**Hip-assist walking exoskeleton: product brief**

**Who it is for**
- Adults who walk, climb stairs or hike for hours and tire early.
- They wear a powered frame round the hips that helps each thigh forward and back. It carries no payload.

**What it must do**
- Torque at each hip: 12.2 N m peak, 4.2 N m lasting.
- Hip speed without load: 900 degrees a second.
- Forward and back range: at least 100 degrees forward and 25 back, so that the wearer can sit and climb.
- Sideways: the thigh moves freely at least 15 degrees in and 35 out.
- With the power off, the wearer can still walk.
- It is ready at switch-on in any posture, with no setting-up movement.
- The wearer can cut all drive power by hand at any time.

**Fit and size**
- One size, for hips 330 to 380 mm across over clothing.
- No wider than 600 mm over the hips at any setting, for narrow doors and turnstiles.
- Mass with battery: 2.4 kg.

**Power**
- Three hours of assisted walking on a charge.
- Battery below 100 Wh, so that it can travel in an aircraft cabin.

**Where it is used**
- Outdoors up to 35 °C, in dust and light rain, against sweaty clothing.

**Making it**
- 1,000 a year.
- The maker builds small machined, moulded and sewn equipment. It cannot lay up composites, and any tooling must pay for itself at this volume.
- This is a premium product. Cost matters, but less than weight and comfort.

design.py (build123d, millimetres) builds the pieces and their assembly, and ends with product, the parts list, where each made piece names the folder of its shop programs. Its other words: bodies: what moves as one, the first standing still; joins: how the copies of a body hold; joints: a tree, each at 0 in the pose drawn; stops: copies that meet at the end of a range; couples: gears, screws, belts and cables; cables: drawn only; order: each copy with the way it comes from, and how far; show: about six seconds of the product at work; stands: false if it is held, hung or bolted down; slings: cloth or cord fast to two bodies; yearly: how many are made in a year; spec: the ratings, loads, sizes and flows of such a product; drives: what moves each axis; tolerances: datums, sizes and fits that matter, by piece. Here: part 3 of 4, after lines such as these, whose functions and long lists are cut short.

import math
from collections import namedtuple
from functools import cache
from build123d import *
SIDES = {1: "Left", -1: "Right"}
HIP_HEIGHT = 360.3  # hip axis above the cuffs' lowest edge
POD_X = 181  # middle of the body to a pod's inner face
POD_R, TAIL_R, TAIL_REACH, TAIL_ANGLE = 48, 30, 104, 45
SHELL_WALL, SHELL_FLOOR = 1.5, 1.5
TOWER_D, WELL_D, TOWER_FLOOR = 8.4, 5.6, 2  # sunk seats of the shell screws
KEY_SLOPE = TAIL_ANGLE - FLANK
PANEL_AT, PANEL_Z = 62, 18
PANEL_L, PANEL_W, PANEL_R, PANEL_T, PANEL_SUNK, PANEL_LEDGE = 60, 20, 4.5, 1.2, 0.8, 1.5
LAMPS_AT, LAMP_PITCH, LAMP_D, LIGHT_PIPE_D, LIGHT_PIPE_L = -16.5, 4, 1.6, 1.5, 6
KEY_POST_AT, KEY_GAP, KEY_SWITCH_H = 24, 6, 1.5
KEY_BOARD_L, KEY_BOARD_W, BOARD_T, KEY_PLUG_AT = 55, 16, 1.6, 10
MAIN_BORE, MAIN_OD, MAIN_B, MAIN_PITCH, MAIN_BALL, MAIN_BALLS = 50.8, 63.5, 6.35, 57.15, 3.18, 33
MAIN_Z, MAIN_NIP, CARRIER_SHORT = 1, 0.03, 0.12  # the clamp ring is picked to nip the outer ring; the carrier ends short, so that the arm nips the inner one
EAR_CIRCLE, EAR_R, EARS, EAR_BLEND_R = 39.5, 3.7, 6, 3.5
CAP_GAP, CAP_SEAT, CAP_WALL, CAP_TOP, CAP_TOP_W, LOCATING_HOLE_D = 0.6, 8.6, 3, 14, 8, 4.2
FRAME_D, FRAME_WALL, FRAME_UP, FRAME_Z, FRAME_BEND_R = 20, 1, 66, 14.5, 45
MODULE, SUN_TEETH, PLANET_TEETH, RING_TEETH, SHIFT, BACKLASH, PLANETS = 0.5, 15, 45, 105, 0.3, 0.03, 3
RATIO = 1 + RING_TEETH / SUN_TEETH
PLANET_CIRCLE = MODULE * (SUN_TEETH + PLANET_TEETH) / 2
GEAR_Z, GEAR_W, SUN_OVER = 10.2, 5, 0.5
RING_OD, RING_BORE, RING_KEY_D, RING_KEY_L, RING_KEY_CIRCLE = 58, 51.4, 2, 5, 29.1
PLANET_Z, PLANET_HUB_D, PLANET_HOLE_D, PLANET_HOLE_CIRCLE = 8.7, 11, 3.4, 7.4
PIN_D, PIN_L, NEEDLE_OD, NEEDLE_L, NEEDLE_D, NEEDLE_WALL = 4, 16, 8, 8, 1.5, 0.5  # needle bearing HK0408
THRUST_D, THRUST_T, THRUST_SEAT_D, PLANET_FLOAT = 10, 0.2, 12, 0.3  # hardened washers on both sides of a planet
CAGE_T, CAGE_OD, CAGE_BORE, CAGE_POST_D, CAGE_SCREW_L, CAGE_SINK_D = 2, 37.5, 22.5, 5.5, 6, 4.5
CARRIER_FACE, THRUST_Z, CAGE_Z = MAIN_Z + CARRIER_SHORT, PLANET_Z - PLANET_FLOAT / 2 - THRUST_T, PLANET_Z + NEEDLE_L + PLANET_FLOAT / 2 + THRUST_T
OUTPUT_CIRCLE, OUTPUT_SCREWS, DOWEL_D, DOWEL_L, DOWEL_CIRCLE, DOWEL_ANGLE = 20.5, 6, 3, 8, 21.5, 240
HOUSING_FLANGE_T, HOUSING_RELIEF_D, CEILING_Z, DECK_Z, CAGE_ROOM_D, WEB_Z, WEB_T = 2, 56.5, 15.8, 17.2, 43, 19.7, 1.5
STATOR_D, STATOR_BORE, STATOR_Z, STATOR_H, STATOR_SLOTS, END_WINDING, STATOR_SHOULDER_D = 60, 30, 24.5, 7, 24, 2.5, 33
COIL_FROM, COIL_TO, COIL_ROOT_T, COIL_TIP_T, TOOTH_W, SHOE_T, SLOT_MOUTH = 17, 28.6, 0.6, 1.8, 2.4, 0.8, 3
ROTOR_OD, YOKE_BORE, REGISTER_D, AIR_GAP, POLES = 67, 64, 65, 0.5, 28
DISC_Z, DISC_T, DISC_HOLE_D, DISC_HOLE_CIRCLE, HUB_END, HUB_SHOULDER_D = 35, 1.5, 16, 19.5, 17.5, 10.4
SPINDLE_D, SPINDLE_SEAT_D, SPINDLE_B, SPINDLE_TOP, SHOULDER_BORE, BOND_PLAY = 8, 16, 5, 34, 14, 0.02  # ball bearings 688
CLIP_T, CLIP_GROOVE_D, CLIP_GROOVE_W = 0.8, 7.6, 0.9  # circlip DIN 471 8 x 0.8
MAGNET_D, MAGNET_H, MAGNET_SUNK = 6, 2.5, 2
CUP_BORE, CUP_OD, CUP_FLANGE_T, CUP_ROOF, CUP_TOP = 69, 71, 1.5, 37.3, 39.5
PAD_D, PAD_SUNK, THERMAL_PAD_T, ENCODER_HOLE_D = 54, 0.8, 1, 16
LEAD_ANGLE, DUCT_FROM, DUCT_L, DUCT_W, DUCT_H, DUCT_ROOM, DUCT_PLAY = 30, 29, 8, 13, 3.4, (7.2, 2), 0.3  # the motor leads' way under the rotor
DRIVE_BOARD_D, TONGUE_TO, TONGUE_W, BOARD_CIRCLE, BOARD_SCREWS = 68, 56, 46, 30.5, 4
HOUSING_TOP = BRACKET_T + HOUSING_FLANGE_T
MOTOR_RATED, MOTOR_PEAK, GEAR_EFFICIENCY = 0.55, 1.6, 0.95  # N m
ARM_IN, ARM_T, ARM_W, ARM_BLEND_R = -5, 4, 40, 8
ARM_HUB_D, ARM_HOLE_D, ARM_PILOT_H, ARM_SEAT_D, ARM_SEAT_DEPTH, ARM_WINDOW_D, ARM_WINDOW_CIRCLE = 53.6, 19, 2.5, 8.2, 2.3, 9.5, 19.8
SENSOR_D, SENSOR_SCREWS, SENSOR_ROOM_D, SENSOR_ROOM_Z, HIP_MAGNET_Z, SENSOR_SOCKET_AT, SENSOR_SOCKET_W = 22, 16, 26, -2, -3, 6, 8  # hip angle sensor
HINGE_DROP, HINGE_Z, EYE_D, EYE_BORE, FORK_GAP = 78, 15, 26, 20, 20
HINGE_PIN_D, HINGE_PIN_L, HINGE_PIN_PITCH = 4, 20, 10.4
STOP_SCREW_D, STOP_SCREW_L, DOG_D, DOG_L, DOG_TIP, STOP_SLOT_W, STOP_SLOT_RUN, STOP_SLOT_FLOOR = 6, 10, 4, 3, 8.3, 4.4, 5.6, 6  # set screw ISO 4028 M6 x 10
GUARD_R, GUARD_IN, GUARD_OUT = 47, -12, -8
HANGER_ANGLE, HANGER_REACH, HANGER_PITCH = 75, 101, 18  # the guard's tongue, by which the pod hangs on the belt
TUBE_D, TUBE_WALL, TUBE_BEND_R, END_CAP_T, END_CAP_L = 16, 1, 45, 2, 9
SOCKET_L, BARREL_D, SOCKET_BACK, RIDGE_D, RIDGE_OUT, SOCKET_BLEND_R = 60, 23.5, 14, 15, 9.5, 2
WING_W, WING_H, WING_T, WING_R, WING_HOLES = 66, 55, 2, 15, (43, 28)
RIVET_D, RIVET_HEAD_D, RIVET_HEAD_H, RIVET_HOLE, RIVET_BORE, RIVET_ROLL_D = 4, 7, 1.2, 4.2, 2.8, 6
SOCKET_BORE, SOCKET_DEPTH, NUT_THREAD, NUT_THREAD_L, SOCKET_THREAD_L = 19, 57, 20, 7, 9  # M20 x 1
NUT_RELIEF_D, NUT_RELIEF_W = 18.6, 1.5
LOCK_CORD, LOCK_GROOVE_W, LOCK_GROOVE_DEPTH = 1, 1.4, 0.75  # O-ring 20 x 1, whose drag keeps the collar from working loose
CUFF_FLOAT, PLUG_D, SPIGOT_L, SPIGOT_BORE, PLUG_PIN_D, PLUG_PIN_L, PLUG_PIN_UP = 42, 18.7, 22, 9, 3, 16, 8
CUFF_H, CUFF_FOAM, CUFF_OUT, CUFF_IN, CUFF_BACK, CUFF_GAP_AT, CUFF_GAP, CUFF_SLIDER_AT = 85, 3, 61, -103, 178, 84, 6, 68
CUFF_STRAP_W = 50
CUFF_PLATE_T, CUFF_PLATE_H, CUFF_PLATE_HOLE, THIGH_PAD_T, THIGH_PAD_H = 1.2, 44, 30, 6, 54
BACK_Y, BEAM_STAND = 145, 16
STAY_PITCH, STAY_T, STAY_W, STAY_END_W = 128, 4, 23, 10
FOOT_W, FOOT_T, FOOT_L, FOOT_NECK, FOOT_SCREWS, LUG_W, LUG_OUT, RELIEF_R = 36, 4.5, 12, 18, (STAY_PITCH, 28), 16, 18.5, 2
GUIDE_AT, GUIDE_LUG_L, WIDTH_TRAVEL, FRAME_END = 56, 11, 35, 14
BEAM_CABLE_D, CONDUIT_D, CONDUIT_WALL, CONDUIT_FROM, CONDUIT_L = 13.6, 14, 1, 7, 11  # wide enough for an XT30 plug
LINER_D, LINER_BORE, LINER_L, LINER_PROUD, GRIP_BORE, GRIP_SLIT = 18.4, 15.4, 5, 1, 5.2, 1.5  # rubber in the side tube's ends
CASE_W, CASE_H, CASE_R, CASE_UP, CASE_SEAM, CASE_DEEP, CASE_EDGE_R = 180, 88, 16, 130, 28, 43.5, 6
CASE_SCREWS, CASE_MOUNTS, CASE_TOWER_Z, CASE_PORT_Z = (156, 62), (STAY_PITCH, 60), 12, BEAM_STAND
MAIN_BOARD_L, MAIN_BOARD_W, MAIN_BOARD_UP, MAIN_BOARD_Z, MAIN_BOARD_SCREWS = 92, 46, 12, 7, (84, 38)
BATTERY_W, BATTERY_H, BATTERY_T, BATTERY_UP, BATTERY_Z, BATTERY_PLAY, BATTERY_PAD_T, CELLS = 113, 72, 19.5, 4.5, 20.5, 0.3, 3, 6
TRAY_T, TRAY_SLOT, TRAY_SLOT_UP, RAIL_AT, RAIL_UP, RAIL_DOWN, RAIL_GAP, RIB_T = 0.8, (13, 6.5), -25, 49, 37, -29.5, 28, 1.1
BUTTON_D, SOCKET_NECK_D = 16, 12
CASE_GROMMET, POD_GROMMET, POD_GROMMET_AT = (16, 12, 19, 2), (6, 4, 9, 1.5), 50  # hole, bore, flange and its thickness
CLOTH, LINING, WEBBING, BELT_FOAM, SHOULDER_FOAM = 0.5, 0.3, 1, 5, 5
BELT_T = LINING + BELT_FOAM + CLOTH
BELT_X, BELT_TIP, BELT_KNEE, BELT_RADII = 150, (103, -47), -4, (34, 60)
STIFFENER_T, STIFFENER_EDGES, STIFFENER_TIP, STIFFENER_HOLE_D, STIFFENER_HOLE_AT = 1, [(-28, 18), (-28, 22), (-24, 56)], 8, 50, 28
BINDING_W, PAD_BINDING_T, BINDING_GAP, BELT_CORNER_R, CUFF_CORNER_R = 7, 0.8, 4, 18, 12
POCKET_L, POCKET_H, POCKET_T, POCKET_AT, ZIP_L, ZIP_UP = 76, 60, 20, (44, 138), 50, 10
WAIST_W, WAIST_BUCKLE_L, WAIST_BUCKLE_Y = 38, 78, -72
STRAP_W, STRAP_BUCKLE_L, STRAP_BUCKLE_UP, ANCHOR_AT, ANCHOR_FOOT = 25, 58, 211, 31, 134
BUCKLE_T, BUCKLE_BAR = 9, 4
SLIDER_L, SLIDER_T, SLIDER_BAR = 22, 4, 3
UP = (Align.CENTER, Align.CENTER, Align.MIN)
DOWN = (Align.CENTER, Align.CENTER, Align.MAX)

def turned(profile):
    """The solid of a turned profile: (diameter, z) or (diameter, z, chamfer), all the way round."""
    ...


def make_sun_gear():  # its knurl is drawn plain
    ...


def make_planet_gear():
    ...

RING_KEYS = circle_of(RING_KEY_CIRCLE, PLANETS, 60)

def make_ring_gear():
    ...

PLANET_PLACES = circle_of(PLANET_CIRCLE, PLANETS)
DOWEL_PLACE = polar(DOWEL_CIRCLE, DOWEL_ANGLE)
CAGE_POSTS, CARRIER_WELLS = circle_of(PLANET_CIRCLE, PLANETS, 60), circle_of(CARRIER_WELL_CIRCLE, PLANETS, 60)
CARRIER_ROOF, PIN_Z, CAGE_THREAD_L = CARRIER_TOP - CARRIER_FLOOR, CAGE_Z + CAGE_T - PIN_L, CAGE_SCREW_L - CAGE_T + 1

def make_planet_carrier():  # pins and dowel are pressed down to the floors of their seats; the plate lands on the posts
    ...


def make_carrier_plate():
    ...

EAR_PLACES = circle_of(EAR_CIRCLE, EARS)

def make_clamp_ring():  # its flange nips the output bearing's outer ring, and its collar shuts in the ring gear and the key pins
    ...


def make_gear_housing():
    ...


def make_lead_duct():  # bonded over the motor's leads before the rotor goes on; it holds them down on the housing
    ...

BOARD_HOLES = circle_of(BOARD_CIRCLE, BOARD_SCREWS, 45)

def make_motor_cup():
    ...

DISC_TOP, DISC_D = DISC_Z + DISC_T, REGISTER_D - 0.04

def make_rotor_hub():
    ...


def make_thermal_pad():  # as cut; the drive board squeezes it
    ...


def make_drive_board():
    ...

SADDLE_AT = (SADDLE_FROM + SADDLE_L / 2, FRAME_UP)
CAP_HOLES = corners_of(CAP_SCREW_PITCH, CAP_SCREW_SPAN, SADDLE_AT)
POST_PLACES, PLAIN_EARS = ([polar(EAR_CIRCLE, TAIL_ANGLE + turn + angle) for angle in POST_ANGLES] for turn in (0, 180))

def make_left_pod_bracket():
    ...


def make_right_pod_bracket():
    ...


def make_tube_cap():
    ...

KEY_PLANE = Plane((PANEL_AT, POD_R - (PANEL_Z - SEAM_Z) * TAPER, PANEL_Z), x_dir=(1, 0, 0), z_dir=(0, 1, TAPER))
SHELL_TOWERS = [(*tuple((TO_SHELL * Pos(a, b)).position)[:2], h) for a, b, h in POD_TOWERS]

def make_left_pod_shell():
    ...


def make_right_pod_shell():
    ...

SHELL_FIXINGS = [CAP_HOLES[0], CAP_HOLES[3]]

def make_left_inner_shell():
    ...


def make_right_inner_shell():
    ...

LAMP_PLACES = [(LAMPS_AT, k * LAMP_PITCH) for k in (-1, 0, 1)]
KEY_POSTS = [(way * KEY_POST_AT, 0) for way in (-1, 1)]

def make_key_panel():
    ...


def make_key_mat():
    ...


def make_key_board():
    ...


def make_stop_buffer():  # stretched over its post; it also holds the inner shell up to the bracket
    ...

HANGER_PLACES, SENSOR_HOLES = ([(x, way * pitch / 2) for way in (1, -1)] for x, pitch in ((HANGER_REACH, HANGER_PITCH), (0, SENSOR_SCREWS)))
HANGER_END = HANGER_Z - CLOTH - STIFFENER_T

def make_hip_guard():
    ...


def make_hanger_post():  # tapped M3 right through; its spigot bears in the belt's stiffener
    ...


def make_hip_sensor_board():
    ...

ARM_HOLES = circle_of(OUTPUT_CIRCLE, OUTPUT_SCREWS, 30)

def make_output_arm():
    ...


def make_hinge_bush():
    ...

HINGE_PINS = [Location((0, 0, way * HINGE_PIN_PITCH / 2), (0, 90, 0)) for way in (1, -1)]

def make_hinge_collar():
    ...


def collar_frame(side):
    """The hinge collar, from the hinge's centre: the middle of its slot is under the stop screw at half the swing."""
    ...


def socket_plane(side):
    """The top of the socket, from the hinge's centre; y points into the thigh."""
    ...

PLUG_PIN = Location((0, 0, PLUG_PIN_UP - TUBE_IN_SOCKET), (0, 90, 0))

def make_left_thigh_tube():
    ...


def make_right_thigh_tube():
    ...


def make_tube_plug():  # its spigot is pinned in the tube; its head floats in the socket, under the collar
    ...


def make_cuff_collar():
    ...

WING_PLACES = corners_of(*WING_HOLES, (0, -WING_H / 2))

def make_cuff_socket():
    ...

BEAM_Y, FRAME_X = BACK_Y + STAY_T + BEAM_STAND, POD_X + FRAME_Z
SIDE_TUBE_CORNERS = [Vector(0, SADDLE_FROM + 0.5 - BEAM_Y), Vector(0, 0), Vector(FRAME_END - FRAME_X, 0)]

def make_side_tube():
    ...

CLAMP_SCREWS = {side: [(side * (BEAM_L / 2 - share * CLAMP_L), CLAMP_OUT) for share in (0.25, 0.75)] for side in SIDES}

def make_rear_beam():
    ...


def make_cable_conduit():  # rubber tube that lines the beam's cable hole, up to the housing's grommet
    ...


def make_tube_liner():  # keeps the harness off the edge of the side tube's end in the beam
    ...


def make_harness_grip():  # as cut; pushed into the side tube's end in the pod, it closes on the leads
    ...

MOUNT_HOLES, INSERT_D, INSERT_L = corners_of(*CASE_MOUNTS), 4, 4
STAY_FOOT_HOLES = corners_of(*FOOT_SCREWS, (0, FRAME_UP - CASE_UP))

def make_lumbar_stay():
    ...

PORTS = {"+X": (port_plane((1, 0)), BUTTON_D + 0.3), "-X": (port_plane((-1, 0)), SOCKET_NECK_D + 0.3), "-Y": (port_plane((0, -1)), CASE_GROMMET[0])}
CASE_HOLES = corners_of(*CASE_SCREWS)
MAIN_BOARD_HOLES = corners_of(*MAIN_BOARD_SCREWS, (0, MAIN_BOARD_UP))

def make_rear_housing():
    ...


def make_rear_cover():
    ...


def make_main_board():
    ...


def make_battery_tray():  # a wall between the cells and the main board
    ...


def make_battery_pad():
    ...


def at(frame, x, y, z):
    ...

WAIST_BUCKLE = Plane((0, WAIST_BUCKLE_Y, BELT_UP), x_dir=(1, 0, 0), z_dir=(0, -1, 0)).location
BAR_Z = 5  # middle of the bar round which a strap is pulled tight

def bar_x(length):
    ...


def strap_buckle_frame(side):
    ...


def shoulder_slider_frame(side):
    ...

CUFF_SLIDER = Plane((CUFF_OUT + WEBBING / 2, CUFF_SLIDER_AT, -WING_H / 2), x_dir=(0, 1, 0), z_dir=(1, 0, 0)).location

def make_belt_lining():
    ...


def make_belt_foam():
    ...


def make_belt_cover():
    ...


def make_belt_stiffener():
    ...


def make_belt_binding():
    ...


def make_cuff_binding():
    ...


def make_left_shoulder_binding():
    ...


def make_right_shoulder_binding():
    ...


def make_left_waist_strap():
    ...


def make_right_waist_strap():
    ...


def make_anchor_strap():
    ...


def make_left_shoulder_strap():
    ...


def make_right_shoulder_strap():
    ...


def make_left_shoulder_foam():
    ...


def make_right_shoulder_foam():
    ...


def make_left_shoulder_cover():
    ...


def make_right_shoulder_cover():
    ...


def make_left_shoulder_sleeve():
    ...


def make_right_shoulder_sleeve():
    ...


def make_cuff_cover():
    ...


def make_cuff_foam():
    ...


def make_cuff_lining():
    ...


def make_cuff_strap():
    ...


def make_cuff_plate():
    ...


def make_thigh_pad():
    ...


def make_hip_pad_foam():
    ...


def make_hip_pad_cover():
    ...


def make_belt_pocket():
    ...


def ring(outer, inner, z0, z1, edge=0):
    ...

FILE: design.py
def socket_screw(d, length, head, key, height, domed=False):
    with BuildPart() as screw:
        with BuildSketch(Plane.XZ):
            with BuildLine():
                Polyline((0, height), (0, -length), (0.38 * d, -length), (d / 2, 0.12 * d - length), (d / 2, 0), (head / 2, 0), (head / 2, height * (0.15 if domed else 0.9)))
                top = (0.6 * key if domed else 0.45 * head, height)
                if domed:
                    RadiusArc((head / 2, height * 0.15), top, -0.6 * head)
                else:
                    Line((head / 2, height * 0.9), top)
                Line(top, (0, height))
            make_face()
        revolve(axis=Axis.Z)
        with BuildSketch(Plane.XY.offset(height)):
            RegularPolygon(key / 2, 6, major_radius=False)
        extrude(amount=-0.55 * height, mode=Mode.SUBTRACT)
    return screw.part


def make_cap_screw(d, length):  # ISO 4762
    return socket_screw(d, length, *{3: (5.5, 2.5), 4: (7, 3)}[d], d)


def make_button_screw(d, length):  # ISO 7380
    return socket_screw(d, length, 1.9 * d, {3: 2, 4: 2.5}[d], 0.55 * d, domed=True)


def make_pan_screw(d, length):  # ISO 7045 M2, and the 2.2 mm thread-forming screw
    head, height, point, tip = {2: (4, 1.6, 0.25, 1.5), 2.2: (4.2, 1.8, 1.75, 0.4)}[d]
    with BuildPart() as screw:
        add(turned([(0, -length), (tip, -length), (d, point - length), (d, 0), (head, 0), (head, height, 0.7), (0, height)]))
        with Locations((0, 0, height)), PolarLocations(0, 2, angular_range=180):
            Box(0.55 * head, 0.5, height / 2, align=DOWN, mode=Mode.SUBTRACT)
    return screw.part


def make_sunk_screw(d, length):  # ISO 10642
    with BuildPart() as screw:
        add(turned([(0, -length), (d, -length, 0.1 * d), (d, -0.62 * d), (2.24 * d, 0), (0, 0)]))
        with BuildSketch():
            RegularPolygon(0.65 * d / 2, 6, major_radius=False)
        extrude(amount=-0.4 * d, mode=Mode.SUBTRACT)
    return screw.part


def make_stop_screw():  # ISO 4028; its point ends at z = 0
    with BuildPart() as screw:
        add(turned([(0, 0), (DOG_D, 0, 0.2), (DOG_D, DOG_L), (STOP_SCREW_D, DOG_L + 0.6), (STOP_SCREW_D, STOP_SCREW_L, 0.5), (0, STOP_SCREW_L)]))
        with BuildSketch(Plane.XY.offset(STOP_SCREW_L)):
            RegularPolygon(3 / 2, 6, major_radius=False)
        extrude(amount=-3.5, mode=Mode.SUBTRACT)
    return screw.part


def make_lock_ring():  # O-ring
    with BuildPart() as cord:
        Torus((NUT_THREAD + LOCK_CORD) / 2, LOCK_CORD / 2)
    return cord.part


def make_dowel(d, length):  # ISO 8734
    return turned([(0, 0), (0.9 * d, 0), (d, 0.18 * d), (d, length - 0.18 * d), (0.9 * d, length), (0, length)])


def make_spring_pin(d, length):  # ISO 8752
    with BuildPart() as pin:
        add(turned([(0.6 * d, -length), (d, -length, 0.1 * d), (d, 0, 0.1 * d), (0.6 * d, 0)]))
        Box(0.12 * d, d, length, align=(Align.CENTER, Align.MAX, Align.MAX), mode=Mode.SUBTRACT)
    return pin.part


def make_circlip():  # DIN 471, 8 x 0.8
    with BuildPart() as clip:
        with BuildSketch():
            with Locations((0, 0.3)):
                Circle(CLIP_GROOVE_D / 2 + 1.2)
            with Locations((0, -2.3)):
                Rectangle(6.6, 7, align=(Align.CENTER, Align.MAX))
            Circle(CLIP_GROOVE_D / 2 + 3.2, mode=Mode.INTERSECT)
            Circle(CLIP_GROOVE_D / 2, mode=Mode.SUBTRACT)
            Rectangle(1.8, 10, align=(Align.CENTER, Align.MAX), mode=Mode.SUBTRACT)
            with Locations((-2.1, -5.4), (2.1, -5.4)):
                Circle(0.6, mode=Mode.SUBTRACT)
        extrude(amount=CLIP_T)
    return clip.part


def make_rivet():  # semi-tubular, as set
    grip, roll = WING_T + CLOTH + CUFF_PLATE_T, (RIVET_D - RIVET_BORE) / 2
    with BuildPart() as rivet:
        with BuildSketch(Plane.XZ):
            with BuildLine():
                half = [(0, -grip / 2 - 1), (RIVET_BORE, 0.3 - grip), (RIVET_BORE, -grip - roll), (RIVET_ROLL_D, -grip - roll), (RIVET_ROLL_D, -grip), (RIVET_D, -grip), (RIVET_D, 0),
                        (RIVET_HEAD_D, 0), (RIVET_HEAD_D, RIVET_HEAD_H / 4)]
                outline = Polyline((0, RIVET_HEAD_H), *[(d / 2, z) for d, z in half])
                TangentArc(outline @ 0, outline @ 1, tangent=(1, 0))
            make_face()
        revolve(axis=Axis.Z)
    return rivet.part


def raceway(outer, inner):
    with BuildPart() as race:
        add(ring(outer, inner, 0, MAIN_B, 0.25))
        with Locations((0, 0, MAIN_B / 2)):
            Torus(MAIN_PITCH / 2, 0.52 * MAIN_BALL, mode=Mode.SUBTRACT)
    return race.part


def make_output_bearing_outer():
    return raceway(MAIN_OD, MAIN_PITCH + 0.6 * MAIN_BALL)


def make_output_bearing_inner():
    return raceway(MAIN_PITCH - 0.6 * MAIN_BALL, MAIN_BORE)


def make_output_bearing_balls():
    with BuildPart() as balls:
        add(ring(MAIN_PITCH + 0.35 * MAIN_BALL, MAIN_PITCH - 0.35 * MAIN_BALL, MAIN_B / 2 - 0.2 * MAIN_BALL, MAIN_B / 2 + 0.6 * MAIN_BALL))
        with Locations((0, 0, MAIN_B / 2)), PolarLocations(MAIN_PITCH / 2, MAIN_BALLS):
            Sphere(MAIN_BALL / 2)
    return balls.part


def make_needle_cup():
    with BuildPart() as cup:
        Cylinder(NEEDLE_OD / 2, NEEDLE_L)
        fillet(cup.edges().filter_by(GeomType.CIRCLE), 0.8 * NEEDLE_WALL)
        Cylinder(NEEDLE_OD / 2 - NEEDLE_WALL, NEEDLE_L - 2 * NEEDLE_WALL, mode=Mode.SUBTRACT)
        Cylinder(PIN_D / 2 + 0.2 * NEEDLE_D, NEEDLE_L, mode=Mode.SUBTRACT)
    return cup.part


def make_needles():
    middle, room = (PIN_D + NEEDLE_D) / 2, NEEDLE_L - 2 * NEEDLE_WALL
    with BuildPart() as needles:
        Cylinder(middle + 0.25 * NEEDLE_D, room - 0.2)
        Cylinder(middle - 0.2 * NEEDLE_D, room, mode=Mode.SUBTRACT)
        with PolarLocations(middle, 8):
            Cylinder(NEEDLE_D / 2 - 0.01, room - 0.4 * NEEDLE_D - 0.6)
    return needles.part


def make_stator():
    with BuildPart() as stator:
        with BuildSketch(Plane.XY.offset(STATOR_Z)):
            Circle(STATOR_D / 2)
            Circle(STATOR_D / 2 - SHOE_T, mode=Mode.SUBTRACT)
            with PolarLocations(STATOR_D / 2, STATOR_SLOTS, 180 / STATOR_SLOTS):
                Rectangle(4, SLOT_MOUTH, mode=Mode.SUBTRACT)
            Circle(COIL_FROM)
            with PolarLocations((COIL_FROM + COIL_TO) / 2, STATOR_SLOTS):
                Rectangle(COIL_TO - COIL_FROM + 2, TOOTH_W)
            Circle(STATOR_BORE / 2, mode=Mode.SUBTRACT)
        extrude(amount=STATOR_H)
    return stator.part


def make_windings():
    middle = STATOR_Z + STATOR_H / 2
    with BuildPart() as coil:
        for radius, thick in ((COIL_FROM, COIL_ROOT_T), (COIL_TO, COIL_TIP_T)):  # it thickens as the slot widens
            with BuildSketch(Plane((radius, 0, middle), x_dir=(0, 1, 0), z_dir=(1, 0, 0))):
                RectangleRounded(TOOTH_W + 2 * thick, STATOR_H + 2 * END_WINDING, COIL_ROOT_T)
        loft(ruled=True)
        with Locations((0, 0, middle)):
            Box(STATOR_D, TOOTH_W, STATOR_H, mode=Mode.SUBTRACT)
    with BuildPart() as windings:
        with PolarLocations(0, STATOR_SLOTS):
            add(coil.part)
        add(ring(2 * COIL_FROM + 4, 2 * COIL_FROM + 1, STATOR_Z - END_WINDING + 0.5, STATOR_Z - 0.5))  # links between the coils
    return windings.part


def make_rotor_ring():
    low, high = STATOR_Z - 1, STATOR_Z + STATOR_H + 1
    with BuildPart() as rotor:
        add(turned([(STATOR_D + 2 * AIR_GAP, low), (ROTOR_OD, low), (ROTOR_OD, DISC_TOP), (REGISTER_D, DISC_TOP), (REGISTER_D, DISC_Z), (YOKE_BORE, DISC_Z), (YOKE_BORE, high), (STATOR_D + 2 * AIR_GAP, high)]))
        with Locations((0, 0, low)), PolarLocations(YOKE_BORE / 2 - 0.1, POLES):  # gaps between the magnets
            Box(3, 1, high - low, align=(Align.MAX, Align.CENTER, Align.MIN), mode=Mode.SUBTRACT)
    return rotor.part


def make_battery():
    with BuildPart() as pack:
        with BuildSketch(Plane.XZ.offset(-BATTERY_H / 2)):
            SlotOverall(BATTERY_W, BATTERY_T, align=(Align.CENTER, Align.MIN))
        extrude(amount=BATTERY_H)
        chamfer(pack.edges().group_by(Axis.Y)[0] + pack.edges().group_by(Axis.Y)[-1], 0.8)
    return pack.part


BUTTON_DEPTH, BUTTON_TABS, SOCKET_DEEP, SOCKET_TAGS, NUT_PANEL = 26, 7, 14, 4.5, 2


def make_button_body():
    with BuildPart() as body:
        add(turned([(0, -BUTTON_DEPTH), (BUTTON_D - 2, -BUTTON_DEPTH), (BUTTON_D - 2, -15), (BUTTON_D, -15), (BUTTON_D, 0), (BUTTON_D + 2, 0), (BUTTON_D + 2, 2, 0.8), (12.2, 2), (12.2, -3.1), (0, -3.1)]))
        with Locations((0, 0, -BUTTON_DEPTH)), GridLocations(4, 0, 3, 1):
            Box(0.5, 2.8, BUTTON_TABS, align=DOWN)
    return body.part


def make_button_cap():
    return turned([(0, -0.5), (12, -0.5), (12, 2.3, 0.25), (0, 2.3)])


def make_panel_nut(d, flats, height):
    with BuildPart() as nut:
        with BuildSketch(Plane.XY.offset(-NUT_PANEL)):
            RegularPolygon(flats / 2, 6, major_radius=False)
            Circle(d / 2, mode=Mode.SUBTRACT)
        extrude(amount=-height)
    return nut.part

def make_charge_socket():
    with BuildPart() as socket:
        add(turned([(0, -SOCKET_DEEP), (SOCKET_NECK_D, -SOCKET_DEEP), (SOCKET_NECK_D, 0), (13.8, 0), (13.8, 2, 0.5), (6.3, 2), (6.3, -8), (2.45, -8), (2.45, 1, 0.5), (0, 1)]))
        with Locations((0, 0, -SOCKET_DEEP)), GridLocations(4, 0, 3, 1):
            Box(0.4, 2.2, SOCKET_TAGS, align=DOWN)
    return socket.part


def make_grommet(hole, bore, rim, flange):  # for a 1.5 mm wall
    back = -SHELL_FLOOR - flange
    return turned([(bore, back, 0.4), (rim, back, 0.6), (rim, -SHELL_FLOOR), (hole, -SHELL_FLOOR), (hole, 0), (rim, 0), (rim, flange, 0.6), (bore, flange, 0.4)])


def make_end_cap():
    bore = TUBE_D - 2 * TUBE_WALL
    return turned([(0, 0), (bore - 3, 0), (bore - 3, -END_CAP_L), (bore + 0.04, -END_CAP_L, 0.6), (bore + 0.04, 0), (TUBE_D, 0), (TUBE_D, END_CAP_T, 0.8), (0, END_CAP_T)])


def buckle_end(length, strap):
    """The ladder lock at the +x end of a side-release buckle."""
    wide, root = strap + 6, bar_x(length) - 6
    with BuildPart() as end:
        with BuildSketch(Plane.XZ):
            Polygon((root, 0), (length / 2, 1), (length / 2, BUCKLE_T - 2), (bar_x(length), BUCKLE_T), (root, BUCKLE_T), align=None)
        extrude(amount=wide / 2, both=True)
        fillet(end.edges().group_by(Axis.X)[-1].filter_by(Axis.Z), 2.4)
        with Locations((root + 2, 0, 0)):
            Box(length, strap + 1, BUCKLE_T, align=(Align.MIN, Align.CENTER, Align.MIN), mode=Mode.SUBTRACT)
        with BuildSketch(Plane.XZ):
            with Locations((bar_x(length), BAR_Z), (length / 2 - BUCKLE_BAR / 2, BAR_Z - 0.75)):
                RectangleRounded(BUCKLE_BAR, BUCKLE_BAR, 1.2)
        extrude(amount=strap / 2 + 0.6, both=True)
    return end.part


def make_buckle_socket(length, strap):
    wide, reach = strap + 6, bar_x(length) - 6
    with BuildPart() as socket:
        with BuildSketch():
            Rectangle(2 * reach - 0.2, wide, align=(Align.CENTER, Align.CENTER))
            with Locations((0, 0.62 * wide), (0, -0.62 * wide)):
                Ellipse(0.75 * reach, 0.25 * wide, mode=Mode.SUBTRACT)
        extrude(amount=BUCKLE_T)
        with Locations((-reach, 0, 0)):
            Box(1, wide, BUCKLE_T, align=(Align.MIN, Align.CENTER, Align.MIN))
        with Locations((1, 0, BUCKLE_T / 2)):
            Box(2 * reach - 1, wide - 4, BUCKLE_T - 3, mode=Mode.SUBTRACT)
        with Locations((0, 0, BUCKLE_T / 2)):
            Box(1.4 * reach, wide, BUCKLE_T - 3, mode=Mode.SUBTRACT)
        add(mirror(buckle_end(length, strap), Plane.YZ, mode=Mode.PRIVATE))
    return socket.part


def make_buckle_plug(length, strap):
    half, reach = strap / 2 + 3, bar_x(length) - 6
    prong = [(reach, half - 2.2), (0.68 * reach, half - 2.2), (0.68 * reach, half - 0.3), (0, half - 1.5), (-0.66 * reach, 0.7 * half), (-0.66 * reach, 0.55 * half), (0, half - 5), (reach, half - 5)]
    with BuildPart() as plug:
        add(buckle_end(length, strap))
        with BuildSketch(Plane.XY.offset(1.7)):
            Polygon(*prong, align=None)
            mirror(about=Plane.XZ)
            with Locations((reach, 0)):
                Rectangle(1.5 * reach, 4, align=(Align.MAX, Align.CENTER))
        extrude(amount=BUCKLE_T - 3.4)
    return plug.part


def make_slider(strap):  # tri-glide; z = 0 is the middle of the strap under its outer bars
    with BuildPart() as slider:
        with BuildSketch(Plane.XY.offset(-WEBBING / 2)):
            RectangleRounded(SLIDER_L, strap + 1 + 2 * SLIDER_BAR, SLIDER_BAR)
            Rectangle(SLIDER_L - 2 * SLIDER_BAR, strap + 1, mode=Mode.SUBTRACT)
        extrude(amount=SLIDER_T)
        Box(SLIDER_L, strap + 1, WEBBING, mode=Mode.SUBTRACT)
        with Locations((0, 0, -WEBBING / 2)):
            Box(SLIDER_BAR, strap + 2, SLIDER_T - WEBBING - 0.5, align=UP)
    return slider.part


def make_zip():
    with BuildPart() as zip_:
        Box(ZIP_L, 12, 0.6, align=UP)
        Box(ZIP_L - 4, 4, 2, align=UP)
        with Locations((ZIP_L / 2 - 8, 0, 0)):
            Box(9, 7, 4, align=UP)
        with BuildSketch(Plane.XY.offset(2.8)):  # the pull
            with Locations((ZIP_L / 2 - 8, -9)):
                SlotOverall(20, 6, rotation=90)
            with Locations((ZIP_L / 2 - 8, -15.5)):
                Circle(1.5, mode=Mode.SUBTRACT)
        extrude(amount=1.2)
    return zip_.part


# ---------------------------------------------------------------- where the pieces lie

BODY, FLIP = Pos(Z=HIP_HEIGHT), Rot(X=180)
POD = {s: Plane((s * POD_X, 0, HIP_HEIGHT), x_dir=(0, s, 0), z_dir=(s, 0, 0)).location for s in SIDES}
DRIVE_TURN = {s: 90 + s * (TAIL_ANGLE - 90) for s in SIDES}  # the drive board's tongue points into the pod's tail
DRIVE = {s: POD[s] * Rot(Z=DRIVE_TURN[s]) for s in SIDES}
SHELL = {s: POD[s] * Rot(Z=s * KEY_SLOPE) for s in SIDES}
SUN = {s: POD[s] * Rot(Z=-DRIVE_TURN[s] * RING_TEETH / SUN_TEETH) for s in SIDES}
PLANET = {s: [POD[s] * Rot(Z=k * 360 / PLANETS) * Pos(PLANET_CIRCLE, 0, PLANET_Z) * Rot(Z=DRIVE_TURN[s] * RING_TEETH / PLANET_TEETH) for k in range(PLANETS)] for s in SIDES}
PANEL = {s: SHELL[s] * Plane((s * KEY_PLANE.origin.X, KEY_PLANE.origin.Y, PANEL_Z), x_dir=(s, 0, 0), z_dir=KEY_PLANE.z_dir).offset(-PANEL_SUNK).location for s in SIDES}
GUARD = {s: POD[s] * Rot(Z=90 + s * (HANGER_ANGLE - 90)) for s in SIDES}
HIP_PAD_AT = {s: POD[s] * Pos(Z=GUARD_IN) * Rot(Y=180) for s in SIDES}
HINGE = {s: Pos(s * (POD_X + HINGE_Z), 0, HIP_HEIGHT - HINGE_DROP) for s in SIDES}
COLLAR = {s: HINGE[s] * collar_frame(s) for s in SIDES}
SOCKET = {s: HINGE[s] * socket_plane(s).location for s in SIDES}
CUFF = {1: SOCKET[1], -1: SOCKET[-1] * Pos(Z=-WING_H) * Rot(Y=180)}
BEAM = Pos(0, BEAM_Y, HIP_HEIGHT + FRAME_UP)
SIDE_TUBE = {s: BEAM * Pos(X=s * FRAME_X) * Rot(Y=90 - s * 90) for s in SIDES}
LINER = {s: BEAM * Pos(X=s * (FRAME_END - LINER_PROUD)) * Rot(Y=s * 90) for s in SIDES}
GRIP = {s: SIDE_TUBE[s] * Pos(Y=SIDE_TUBE_CORNERS[0].Y - LINER_PROUD) * Rot(X=-90) for s in SIDES}
CASE = Plane((0, BACK_Y + STAY_T, HIP_HEIGHT + CASE_UP), x_dir=(-1, 0, 0), z_dir=(0, 1, 0)).location
BUTTON, CHARGE_SOCKET, GROMMET = (CASE * PORTS[way][0].location for way in ("+X", "-X", "-Y"))
POCKET_FRAME = {s: BODY * Plane((s * (BELT_X + BELT_T), *POCKET_AT), x_dir=(0, s, 0), z_dir=(s, 0, 0)).location for s in SIDES}
STRAP_BUCKLE = {s: BODY * strap_buckle_frame(s) for s in SIDES}
SPINDLE_BEARINGS = (WEB_Z, SPINDLE_TOP - SPINDLE_B)
WASHER_T = 0.8


def on_both(frames, places, z, turn=Location(), mirrored=False):
    return [frames[s] * Pos((s if mirrored else 1) * p[0], p[1], z) * turn for s in SIDES for p in places]


if __name__ == "__main__":
    cap_m3x8, button_m3x8, tapping_9, tapping_6 = make_cap_screw(3, 8), make_button_screw(3, 8), make_pan_screw(2.2, 9.5), make_pan_screw(2.2, 6.5)
    bearing_inner, bearing_outer = ring(10.6, SPINDLE_D, 0, SPINDLE_B), ring(SPINDLE_SEAT_D, 10.7, 0, SPINDLE_B, 0.3)
    button_m3x10, washer, dog_screw = make_button_screw(3, 10), ring(9, 3.2, 0, WASHER_T), make_stop_screw()
    magnet = turned([(0, 0), (MAGNET_D, 0, 0.2), (MAGNET_D, MAGNET_H, 0.2), (0, MAGNET_H)])
    sides, planets = list(SIDES), PLANET[1] + PLANET[-1]

    def copies(piece, places):
        return [place * piece for place in (places.values() if isinstance(places, dict) else places)]

    def lifted(frames, z, turn=Location()):
        return [frames[s] * Pos(Z=z) * turn for s in SIDES]

    assembly = Compound(children=[
        BEAM * make_rear_beam(),  # Rear beam-1
        *copies(make_side_tube(), SIDE_TUBE),  # Side tube
        *copies(make_tube_liner(), LINER),  # Tube liner
        *copies(make_harness_grip(), GRIP),  # Harness grip
        *copies(dog_screw, [BEAM * Pos(s * GUIDE_AT, LUG_OUT - STOP_SCREW_L) * Rot(X=-90) for s in sides]),  # Guide screw, thread lock
        *copies(make_cap_screw(4, LUG_W), [BEAM * Pos(*p, -LUG_W / 2) * FLIP for s in sides for p in CLAMP_SCREWS[s]]),  # Clamp screw
        BEAM * Pos(Z=CONDUIT_FROM) * make_cable_conduit(),  # Cable conduit-1
        *copies(make_lumbar_stay(), [CASE * Pos(-s * STAY_PITCH / 2, 0, -STAY_T) for s in sides]),  # Lumbar stay
        *copies(button_m3x8, [CASE * Pos(*p, -STAY_T) * FLIP for p in STAY_FOOT_HOLES]),  # Beam screw, thread lock
        CASE * make_rear_housing(),  # Rear housing-1
        *copies(ring(INSERT_D, 3, -INSERT_L, 0), [CASE * Pos(*p) * FLIP for p in MOUNT_HOLES]),  # Threaded insert
        *copies(washer, [CASE * Pos(*p, -STAY_T - CLOTH - STIFFENER_T) * FLIP for p in MOUNT_HOLES]),  # Belt washer
        *copies(button_m3x10, [CASE * Pos(*p, -STAY_T - CLOTH - STIFFENER_T - WASHER_T) * FLIP for p in MOUNT_HOLES]),  # Belt screw, nylon patch
        CASE * Pos(0, MAIN_BOARD_UP, MAIN_BOARD_Z) * make_main_board(),  # Main board-1
        *copies(tapping_6, [CASE * Pos(*p, MAIN_BOARD_Z + BOARD_T) for p in MAIN_BOARD_HOLES]),  # Main board screw
        CASE * Pos(0, BATTERY_UP, BATTERY_Z - TRAY_T) * make_battery_tray(),  # Battery tray-1
        CASE * Pos(0, BATTERY_UP, BATTERY_Z) * make_battery(),  # Battery-1
        CASE * Pos(0, BATTERY_UP, CASE_DEEP - SHELL_WALL) * FLIP * make_battery_pad(),  # Battery pad-1
        CASE * make_rear_cover(),  # Rear cover-1
        *copies(tapping_9, [CASE * Pos(*p, CASE_TOWER_Z + TOWER_FLOOR) for p in CASE_HOLES]),  # Cover screw
        BUTTON * make_button_body(),  # Stop button-1
        BUTTON * make_button_cap(),  # Stop button cap-1
        BUTTON * Pos(Z=NUT_PANEL - SHELL_WALL) * make_panel_nut(BUTTON_D, 18, 3),  # Stop button nut-1
        CHARGE_SOCKET * make_charge_socket(),  # Charging socket-1
        CHARGE_SOCKET * Pos(Z=NUT_PANEL - SHELL_WALL) * make_panel_nut(SOCKET_NECK_D, 14, 4.3),  # Charging socket nut-1
        GROMMET * make_grommet(*CASE_GROMMET),  # Grommet-1
        POD[1] * make_left_pod_bracket(),  # Left pod bracket-1
        POD[-1] * make_right_pod_bracket(),  # Right pod bracket-1
        *copies(make_tube_cap(), on_both(POD, [SADDLE_AT], FRAME_Z, mirrored=True)),  # Tube cap
        *copies(make_cap_screw(3, 16), on_both(POD, CAP_HOLES, FRAME_Z + CAP_SEAT, mirrored=True)),  # Tube cap screw, thread lock
        *copies(make_button_screw(4, 6), on_both(POD, [SADDLE_AT], FRAME_Z + CAP_TOP, mirrored=True)),  # Locating screw, thread lock
        *copies(make_output_bearing_outer(), lifted(POD, MAIN_Z)),  # Output bearing outer ring
        *copies(make_output_bearing_balls(), lifted(POD, MAIN_Z)),  # Output bearing balls
        *copies(make_output_bearing_inner(), lifted(POD, MAIN_Z)),  # Output bearing inner ring
        *copies(make_clamp_ring(), POD),  # Clamp ring
        *copies(make_planet_carrier(), POD),  # Planet carrier
        *copies(make_dowel(PIN_D, PIN_L), on_both(POD, PLANET_PLACES, PIN_Z)),  # Planet pin
        *copies(ring(THRUST_D, PIN_D + 0.1, 0, THRUST_T), [POD[s] * Pos(*p, z) for s in sides for z in (THRUST_Z, CAGE_Z - THRUST_T) for p in PLANET_PLACES]),  # Thrust washer
        *copies(make_planet_gear(), planets),  # Planet gear
        *copies(make_needle_cup(), [p * Pos(Z=NEEDLE_L / 2) for p in planets]),  # Needle bearing cup
        *copies(make_needles(), [p * Pos(Z=NEEDLE_L / 2) for p in planets]),  # Needle bearing needles
        *copies(make_carrier_plate(), lifted(POD, CAGE_Z)),  # Carrier plate
        *copies(make_sunk_screw(2, CAGE_SCREW_L), on_both(POD, CAGE_POSTS, CAGE_Z + CAGE_T)),  # Carrier screw, thread lock
        *copies(make_gear_housing(), DRIVE),  # Gear housing
        *copies(make_ring_gear(), DRIVE),  # Ring gear
        *copies(make_dowel(RING_KEY_D, RING_KEY_L), on_both(DRIVE, RING_KEYS, GEAR_Z + GEAR_W - RING_KEY_L)),  # Ring key pin
        *copies(bearing_outer, [DRIVE[s] * Pos(Z=z) for s in sides for z in SPINDLE_BEARINGS]),  # Rotor bearing outer ring
        *copies(bearing_inner, [DRIVE[s] * Pos(Z=z) for s in sides for z in SPINDLE_BEARINGS]),  # Rotor bearing inner ring
        *copies(make_stator(), DRIVE),  # Motor stator
        *copies(make_windings(), DRIVE),  # Motor windings
        *copies(make_rotor_ring(), DRIVE),  # Motor rotor
        *copies(make_rotor_hub(), DRIVE),  # Rotor hub
        *copies(make_circlip(), lifted(DRIVE, WEB_Z - CLIP_T - 0.05)),  # Circlip
        *copies(make_sun_gear(), SUN),  # Sun gear
        *copies(magnet, lifted(DRIVE, DISC_TOP - MAGNET_SUNK)),  # Encoder magnet
        *copies(make_motor_cup(), DRIVE),  # Motor cup
        *copies(cap_m3x8, on_both(DRIVE, EAR_PLACES, HOUSING_TOP + CUP_FLANGE_T)),  # Drive screw, thread lock
        *copies(make_lead_duct(), lifted(DRIVE, DECK_Z, Rot(Z=LEAD_ANGLE))),  # Lead duct
        *copies(make_thermal_pad(), lifted(DRIVE, CUP_TOP - PAD_SUNK)),  # Thermal pad
        *copies(make_drive_board(), lifted(DRIVE, CUP_TOP)),  # Drive board
        *copies(make_pan_screw(2, 4), on_both(DRIVE, BOARD_HOLES, CUP_TOP + BOARD_T)),  # Drive board screw, thread lock
        SHELL[1] * make_left_inner_shell(),  # Left inner shell-1
        SHELL[-1] * make_right_inner_shell(),  # Right inner shell-1
        *copies(make_button_screw(3, 5), on_both(POD, SHELL_FIXINGS, 0, FLIP, True)),  # Inner shell screw, nylon patch
        *copies(make_grommet(*POD_GROMMET), on_both(GUARD, [(POD_GROMMET_AT, 0)], 0, FLIP)),  # Pod grommet
        SHELL[1] * make_left_pod_shell(),  # Left pod shell-1
        SHELL[-1] * make_right_pod_shell(),  # Right pod shell-1
        *copies(tapping_9, [SHELL[s] * Pos(s * x, y, z - TOWER_FLOOR) * FLIP for s in sides for x, y, z in SHELL_TOWERS]),  # Shell screw
        *copies(make_key_panel(), PANEL),  # Key panel
        *copies(make_key_mat(), PANEL),  # Key mat
        *copies(turned([(0, -LIGHT_PIPE_L), (LIGHT_PIPE_D, -LIGHT_PIPE_L), (LIGHT_PIPE_D, 0), (0, 0)]), on_both(PANEL, LAMP_PLACES, PANEL_T)),  # Light pipe
        *copies(make_key_board(), lifted(PANEL, -KEY_GAP - BOARD_T)),  # Key board
        *copies(tapping_6, on_both(PANEL, KEY_POSTS, -KEY_GAP - BOARD_T, FLIP)),  # Key board screw
        *copies(make_stop_buffer(), on_both(POD, POST_PLACES, 0, mirrored=True)),  # Stop buffer
        *copies(make_hip_guard(), lifted(GUARD, GUARD_IN)),  # Hip guard
        *copies(button_m3x10, on_both(POD, POST_PLACES, GUARD_IN, FLIP, True)),  # Guard screw, thread lock
        *copies(make_hip_sensor_board(), lifted(GUARD, GUARD_OUT)),  # Hip sensor board
        *copies(make_pan_screw(2, 5), on_both(GUARD, SENSOR_HOLES, GUARD_OUT + BOARD_T)),  # Sensor screw, thread lock
        *copies(make_hanger_post(), on_both(GUARD, HANGER_PLACES, 0)),  # Hanger post
        *copies(button_m3x10, on_both(GUARD, HANGER_PLACES, GUARD_OUT)),  # Post screw, thread lock
        *copies(washer, on_both(GUARD, HANGER_PLACES, HANGER_END, FLIP)),  # Hanger washer
        *copies(button_m3x8, on_both(GUARD, HANGER_PLACES, HANGER_END - WASHER_T, FLIP)),  # Hanger screw, thread lock
        *copies(make_hip_pad_foam(), HIP_PAD_AT),  # Hip pad foam
        *copies(make_hip_pad_cover(), HIP_PAD_AT),  # Hip pad cover
        *copies(make_output_arm(), POD),  # Output arm
        *copies(magnet, lifted(POD, HIP_MAGNET_Z)),  # Hip magnet
        *copies(make_dowel(DOWEL_D, DOWEL_L), on_both(POD, [DOWEL_PLACE], CARRIER_FACE - DOWEL_L / 2)),  # Arm dowel
        *copies(make_button_screw(4, 10), on_both(POD, ARM_HOLES, ARM_IN + ARM_SEAT_DEPTH, FLIP)),  # Arm screw, thread lock
        *copies(make_hinge_bush(), [HINGE[s] * Rot(X=way * 90) * Pos(Z=FORK_GAP / 2) for s in sides for way in (1, -1)]),  # Hinge bush
        *copies(make_hinge_collar(), COLLAR),  # Hinge collar
        *copies(make_spring_pin(HINGE_PIN_D, HINGE_PIN_L), [COLLAR[s] * pin * Pos(Z=HINGE_PIN_L / 2) for s in sides for pin in HINGE_PINS]),  # Hinge pin
        *copies(make_stop_screw(), lifted(HINGE, DOG_TIP)),  # Swing stop screw, thread lock
        HINGE[1] * make_left_thigh_tube(),  # Left thigh tube-1
        HINGE[-1] * make_right_thigh_tube(),  # Right thigh tube-1
        *copies(make_end_cap(), lifted(HINGE, 0, Rot(X=-90) * Pos(Z=ARM_W / 2))),  # Tube end cap
        *copies(make_tube_plug(), SOCKET),  # Tube plug
        *copies(make_spring_pin(PLUG_PIN_D, PLUG_PIN_L), lifted(SOCKET, 0, PLUG_PIN * Pos(Z=PLUG_PIN_L / 2))),  # Plug pin
        *copies(make_cuff_collar(), SOCKET),  # Cuff collar
        *copies(make_lock_ring(), lifted(SOCKET, LOCK_GROOVE_DEPTH / 2)),  # Collar O-ring
        *copies(make_cuff_socket(), SOCKET),  # Cuff socket
        *copies(make_rivet(), [CUFF[s] * Pos(x, SOCKET_BACK - WING_T, z) * Rot(X=90) for s in sides for x, z in WING_PLACES]),  # Socket rivet
        *copies(make_cuff_plate(), CUFF),  # Cuff plate
        *copies(make_cuff_cover(), CUFF),  # Cuff cover
        *copies(make_cuff_binding(), [CUFF[s] * Pos(Z=z) for s in sides for z in (0, BINDING_W - CUFF_H)]),  # Cuff binding
        *copies(make_cuff_foam(), CUFF),  # Cuff foam
        *copies(make_cuff_lining(), CUFF),  # Cuff lining
        *copies(make_thigh_pad(), CUFF),  # Thigh pad
        *copies(make_cuff_strap(), CUFF),  # Cuff strap
        *copies(make_slider(CUFF_STRAP_W), [CUFF[s] * CUFF_SLIDER for s in sides]),  # Cuff slider
        BODY * make_belt_cover(),  # Belt cover-1
        BODY * make_belt_stiffener(),  # Belt stiffener-1
        BODY * make_belt_binding(),  # Belt binding-1
        BODY * make_belt_foam(),  # Belt foam-1
        BODY * make_belt_lining(),  # Belt lining-1
        *copies(make_belt_pocket(), POCKET_FRAME),  # Belt pocket
        *copies(make_zip(), [POCKET_FRAME[s] * Pos(0, ZIP_UP, POCKET_T) for s in sides]),  # Pocket zip
        BODY * make_left_waist_strap(),  # Left waist strap-1
        BODY * make_right_waist_strap(),  # Right waist strap-1
        BODY * WAIST_BUCKLE * Rot(Z=180) * make_buckle_socket(WAIST_BUCKLE_L, WAIST_W),  # Waist buckle socket-1
        BODY * WAIST_BUCKLE * Rot(Z=180) * make_buckle_plug(WAIST_BUCKLE_L, WAIST_W),  # Waist buckle plug-1
        *copies(make_anchor_strap(), STRAP_BUCKLE),  # Anchor strap
        *copies(make_buckle_socket(STRAP_BUCKLE_L, STRAP_W), STRAP_BUCKLE),  # Strap buckle socket
        *copies(make_buckle_plug(STRAP_BUCKLE_L, STRAP_W), STRAP_BUCKLE),  # Strap buckle plug
        BODY * make_left_shoulder_strap(),  # Left shoulder strap-1
        BODY * make_right_shoulder_strap(),  # Right shoulder strap-1
        *copies(make_slider(STRAP_W), [BODY * shoulder_slider_frame(s) for s in sides]),  # Strap slider
        BODY * make_left_shoulder_foam(),  # Left shoulder foam-1
        BODY * make_right_shoulder_foam(),  # Right shoulder foam-1
        BODY * make_left_shoulder_cover(),  # Left shoulder cover-1
        BODY * make_right_shoulder_cover(),  # Right shoulder cover-1
        BODY * make_left_shoulder_binding(),  # Left shoulder binding-1
        BODY * make_right_shoulder_binding(),  # Right shoulder binding-1
        BODY * make_left_shoulder_sleeve(),  # Left shoulder sleeve-1
        BODY * make_right_shoulder_sleeve(),  # Right shoulder sleeve-1
    ])


# ---------------------------------------------------------------- the product

AL_6061, AL_6063, AL_7075, GEAR_STEEL = "aluminium 6061-T6", "aluminium 6063-T6", "aluminium 7075-T6", "case-hardening steel 16MnCr5"
BLACK_CLOTH, BLACK_ALUMINIUM, WHITE, ORANGE = "#1b1b1f fabric", "black anodised aluminium", "#f2f2f4 plastic", "#f07a22 plastic"
BACK, FORWARD = (0, 1, 0), (0, -1, 0)
RATED_TORQUE, PEAK_TORQUE = (round(torque * RATIO * GEAR_EFFICIENCY, 1) for torque in (MOTOR_RATED, MOTOR_PEAK))
MOTOR = f"frameless outer-rotor brushless motor 60 x 7, 24 V, {MOTOR_RATED} N m rated at 5 A, {MOTOR_PEAK} N m peak, with thermistor"
OUTPUT_BEARING, NEEDLE_BEARING = "thin section bearing 50.8 x 63.5 x 6.35, four-point, sealed, 4 kN", "drawn cup needle bearing HK0408, 4 x 8 x 8"
PUSH_BUTTON, DC_SOCKET = "panel push button 16 mm, latching, flush, 3 A", "panel-mount charging jack, 5.5 x 2.5 barrel, M12 x 1 neck, 30 V 5 A"


def thread(male, d, pitch, z0, z1):
    return {"threads": [{"male": male, "d": d, "pitch": pitch, "from": [0, 0, z0], "to": [0, 0, z1]}]}


def made(names, material, finish, **more):
    return {name: {"folder": name.lower().replace(" ", "_"), "material": material, "finish": finish, **more} for name in names}


def bought(name, material, finish, grams, **more):
    return {"bought": name, "material": material, "finish": finish, "grams": grams, **more}


def pair(*names):
    return [f"{word} {name}" for name in names for word in SIDES.values()]


def of(side, name, count=1):
    """The names of a piece's copies on one side."""
    if name[0].islower():
        return [f"{SIDES[side]} {name}-1"]
    return [f"{name}-{k + 1 + count * (side < 0)}" for k in range(count)]


def four(name):
    return [f"{name}-{k + 1}" for k in range(4)]


def point(frame, x=0, y=0, z=0):
    return [round(v, 3) for v in at(frame, x, y, z)]


def way(frame, x, y, z):
    return [round(v, 5) for v in (at(frame, x, y, z) - frame.position).normalized()]


def put(copies, direction=None, travel=0, **more):
    return {"put": copies, **({"from": list(direction), "travel": travel} if direction else {}), **more}


def built(name, steps, direction=None, travel=0):
    """A sub-assembly, and the step that puts it in."""
    return [{"group": name, "steps": steps}, put(["@" + name], direction, travel)]


PIECES = {
    **made(["Gear housing", "Motor cup", "Rear beam", "Tube cap", "Side tube"], AL_6061, BLACK_ALUMINIUM),
    **made(["Planet carrier", "Carrier plate", "Rotor hub", "Clamp ring"], AL_7075, "aluminium"),
    **made(["Hip guard", "Hanger post"], AL_7075, "#9a9da6 anodised aluminium"),
    **made(["Output arm"], AL_7075, "#c9c3ae anodised aluminium"),
    **made(pair("pod bracket") + ["Hinge collar", "Lumbar stay"], AL_7075, BLACK_ALUMINIUM),
    **made(["Sun gear", "Planet gear", "Ring gear"], GEAR_STEEL, "oiled steel"),
    **made(pair("thigh tube"), AL_6061, "#2b2d33 anodised aluminium"),
    **made(["Cuff socket"], AL_6063, "#737a86 anodised aluminium", **thread(False, NUT_THREAD, 1, 0, -SOCKET_THREAD_L)),
    **made(["Cuff collar"], "acetal (POM)", ORANGE, **thread(True, NUT_THREAD, 1, -NUT_RELIEF_W, -NUT_THREAD_L)),
    **made(["Hinge bush", "Tube plug"], "acetal (POM)", "black plastic"),
    **made(["Cuff plate"], "aluminium 5052-H32", "aluminium"),
    **made(pair("pod shell"), "PC-ABS", WHITE),
    **made(pair("inner shell"), "PC-ABS", "black plastic"),
    **made(["Rear housing", "Rear cover"], "PC-ABS V0", WHITE),
    **made(["Lead duct"], "PA6", "black plastic"),
    **made(["Belt stiffener"], "PP", "black plastic", flexible=True),
    **made(["Battery tray"], "PC V0", "black plastic"),
    **made(["Key panel"], "PC", "#3a3c46 plastic"),
    **made(["Key mat"], "silicone", ORANGE),
    **made(["Thermal pad"], "silicone", "#8fa3b8 rubber"),
    **made(["Stop buffer", "Cable conduit", "Tube liner", "Harness grip"], "rubber NBR", "black rubber"),
    **made(["Main board", "Drive board", "Key board", "Hip sensor board"], "FR4", "green"),
    **made(["Belt foam", "Cuff foam", "Thigh pad", "Hip pad foam", "Battery pad"] + pair("shoulder foam"), "foam", "black foam"),
    **made(["Belt cover", "Belt lining", "Belt pocket", "Cuff cover", "Cuff lining", "Cuff strap", "Hip pad cover", "Anchor strap", "Belt binding", "Cuff binding"], "fabric", BLACK_CLOTH),

    **made(pair("waist strap", "shoulder strap", "shoulder cover", "shoulder binding", "shoulder sleeve"), "fabric", BLACK_CLOTH),
    "Motor stator": bought(MOTOR, "electrical steel", "#5d7d62 paint", 53),
    "Motor windings": bought(MOTOR, "copper", "copper", 36),
    "Motor rotor": bought(MOTOR, "steel with NdFeB magnets", "nickel", 46),
    "Output bearing outer ring": bought(OUTPUT_BEARING, "bearing steel", "ground steel", 17.9),
    "Output bearing inner ring": bought(OUTPUT_BEARING, "bearing steel", "ground steel", 16),
    "Output bearing balls": bought(OUTPUT_BEARING, "steel balls in a brass cage", "brass", 5),
    "Needle bearing cup": bought(NEEDLE_BEARING, "case-hardened sheet steel", "bright steel", 0.88),
    "Needle bearing needles": bought(NEEDLE_BEARING, "bearing steel 100Cr6 needles in a steel cage", "bright steel", 0.72),
    "Rotor bearing outer ring": {"bought": "BEARING 688"},
    "Rotor bearing inner ring": {"bought": "BEARING 688"},
    **dict.fromkeys(["Encoder magnet", "Hip magnet"], {"bought": "MAGNET 6x2.5"}),  # magnetised across
    "Circlip": bought("shaft circlip DIN 471 8 x 0.8, groove 7.6 x 0.9", "spring steel", "blackened spring steel", 0.235, flexible=True),
    "Planet pin": bought("hardened and ground bearing pin 4 h6 x 16, steel", "hardened steel", "ground steel", 1.58),
    "Thrust washer": bought("hardened shim washer 4 x 10 x 0.2, steel", "hardened steel", "bright steel", 0.1),
    "Arm dowel": bought("hardened dowel pin 3 m6 x 8, steel, ISO 8734", "hardened steel", "ground steel", 0.44),
    "Ring key pin": bought("hardened dowel pin 2 m6 x 5, steel, ISO 8734", "hardened steel", "ground steel", 0.12),
    "Hinge pin": bought("slotted spring pin ISO 8752 4 x 20, heavy duty, 11.24 kN", "spring steel", "oiled spring steel", 1.18),
    "Plug pin": bought("slotted spring pin ISO 8752 3 x 16, heavy duty, 6.32 kN", "spring steel", "oiled spring steel", 0.53),
    **dict.fromkeys(["Belt washer", "Hanger washer"], bought("large or penny washer ISO7093 M3, 9 x 0.8, zinc steel", "steel", "zinc steel", 0.35)),
    **dict.fromkeys(["Swing stop screw, thread lock", "Guide screw, thread lock"],
                    bought("socket set screw with dog point ISO 4028 M6 x 10, 45H", "hardened steel", "blackened steel", 1.3, **thread(True, STOP_SCREW_D, 1, STOP_SCREW_L, DOG_L))),
    "Socket rivet": bought("semi-tubular rivet 4 x 6, oval head, steel, grips 3.6", "zinc steel", "zinc steel", 0.662, set=True),
    "Light pipe": bought("light pipe 1.5 x 6, clear polycarbonate rod", "pc", "clear", 0.013),
    "Collar O-ring": {"bought": "ORING 20x1"},
    "Battery": bought(f"lithium-ion battery pack {CELLS}S1P 18650, 21.6 V 3.4 Ah 73 Wh, 10 A lasting and 20 A peak, with protection board and thermistor", "lithium-ion cells", "#2a5db0 plastic", 305),
    "Stop button": bought(PUSH_BUTTON, "stainless steel 304", "stainless steel", 13.7, **thread(True, BUTTON_D, 1, 0, -15)),
    "Stop button cap": bought(PUSH_BUTTON, "stainless steel 304", "stainless steel", 2.3),
    "Stop button nut": bought(PUSH_BUTTON, "nickel brass", "nickel", 2.4, **thread(False, BUTTON_D, 1, -NUT_PANEL, -NUT_PANEL - 3)),
    "Charging socket": bought(DC_SOCKET, "pa6, glass-filled", "black plastic", 2.56, **thread(True, SOCKET_NECK_D, 1, 0, -SOCKET_DEEP)),
    "Charging socket nut": bought(DC_SOCKET, "brass, nickel-plated", "nickel", 2.07, **thread(False, SOCKET_NECK_D, 1, -NUT_PANEL, -NUT_PANEL - 4.3)),
    "Grommet": bought("rubber grommet for a 16 mm hole, 16 x 12, 1.5 mm panel", "rubber", "black rubber", 0.95, flexible=True),
    "Pod grommet": bought("rubber grommet for a 6 mm hole, 6 x 4, 1.5 mm panel", "rubber", "black rubber", 0.23, flexible=True),
    "Tube end cap": bought("ribbed end plug for round tube 16 x 1", "ldpe", "black plastic", 0.8),
    "Waist buckle socket": bought("side-release buckle 38 mm, adjustable at both ends, acetal, black", "pom", "#26272c plastic", 10),
    "Waist buckle plug": bought("side-release buckle 38 mm, adjustable at both ends, acetal, black", "pom", "#26272c plastic", 6),
    "Strap buckle socket": bought("side-release buckle 25 mm, adjustable at both ends, acetal, black", "pom", "#26272c plastic", 5),
    "Strap buckle plug": bought("side-release buckle 25 mm, adjustable at both ends, acetal, black", "pom", "#26272c plastic", 4),
    "Strap slider": bought("tri-glide slider for 25 mm webbing, acetal, black", "pom", "#26272c plastic", 1.6),
    "Cuff slider": bought("tri-glide slider for 50 mm webbing, acetal, black", "pom", "#26272c plastic", 2.5),
    "Pocket zip": bought("polyester zip 4 mm, closed end, 50 long, with slider", "polyester", "black plastic", 1.5),
    **{name: {"bought": size} for name, size in {
        "Threaded insert": "INSERT M3x4", "Clamp screw": "ISO4762 M4x16", "Beam screw, thread lock": "ISO7380 M3x8", "Belt screw, nylon patch": "ISO7380 M3x10",
        "Main board screw": "TAPPING 2.2x6.5", "Cover screw": "TAPPING 2.2x9.5", "Shell screw": "TAPPING 2.2x9.5", "Key board screw": "TAPPING 2.2x6.5",
        "Tube cap screw, thread lock": "ISO4762 M3x16", "Locating screw, thread lock": "ISO7380 M4x6", "Carrier screw, thread lock": "ISO10642 M2x6",
        "Drive screw, thread lock": "ISO4762 M3x8", "Drive board screw, thread lock": "ISO7045 M2x4", "Sensor screw, thread lock": "ISO7045 M2x5",
        "Inner shell screw, nylon patch": "ISO7380 M3x5", "Guard screw, thread lock": "ISO7380 M3x10", "Post screw, thread lock": "ISO7380 M3x10",
        "Hanger screw, thread lock": "ISO7380 M3x8", "Arm screw, thread lock": "ISO7380 M4x10"}.items()},
}


def bodies_of(side):
    name, one = SIDES[side].lower(), lambda *names: [copy for n in names for copy in of(side, *((n,) if isinstance(n, str) else n))]
    return {
        f"{name} pod": one("Side tube", "Tube liner", "Harness grip", "pod bracket", "Tube cap", ("Tube cap screw, thread lock", 4), "Locating screw, thread lock",
                           "Output bearing outer ring", "Output bearing balls", "Clamp ring", "Gear housing", "Ring gear", ("Ring key pin", PLANETS), ("Rotor bearing outer ring", 2),
                           "Motor stator", "Motor windings", "Motor cup", "Lead duct", ("Drive screw, thread lock", EARS), "Thermal pad", "Drive board",
                           ("Drive board screw, thread lock", BOARD_SCREWS), "inner shell", ("Inner shell screw, nylon patch", 2), "Pod grommet", "pod shell", ("Shell screw", 4),
                           "Key panel", "Key mat", ("Light pipe", 3), "Key board", ("Key board screw", 2), ("Stop buffer", 3), "Hip guard", ("Guard screw, thread lock", 3),
                           "Hip sensor board", ("Sensor screw, thread lock", 2), ("Hanger post", 2), ("Post screw, thread lock", 2), ("Hanger washer", 2),
                           ("Hanger screw, thread lock", 2), "Hip pad foam", "Hip pad cover"),
        f"{name} rotor": one("Motor rotor", "Rotor hub", "Circlip", "Sun gear", "Encoder magnet", ("Rotor bearing inner ring", 2)),
        f"{name} arm": one("Output bearing inner ring", "Planet carrier", ("Planet pin", PLANETS), "Carrier plate", "Output arm", "Arm dowel", ("Arm screw, thread lock", OUTPUT_SCREWS),
                           ("Thrust washer", 2 * PLANETS), ("Carrier screw, thread lock", PLANETS), "Hip magnet", ("Hinge bush", 2), "Swing stop screw, thread lock"),
        **{f"{name} planet {k + 1}": [of(side, n, PLANETS)[k] for n in ("Planet gear", "Needle bearing cup", "Needle bearing needles")] for k in range(PLANETS)},
        f"{name} thigh link": one("thigh tube", "Hinge collar", ("Hinge pin", 2), "Tube end cap", "Tube plug", "Plug pin"),
        f"{name} cuff": one("Cuff collar", "Collar O-ring", "Cuff socket", ("Socket rivet", 4), "Cuff plate", "Cuff cover", ("Cuff binding", 2), "Cuff foam", "Cuff lining", "Thigh pad",
                            "Cuff strap", "Cuff slider"),
    }
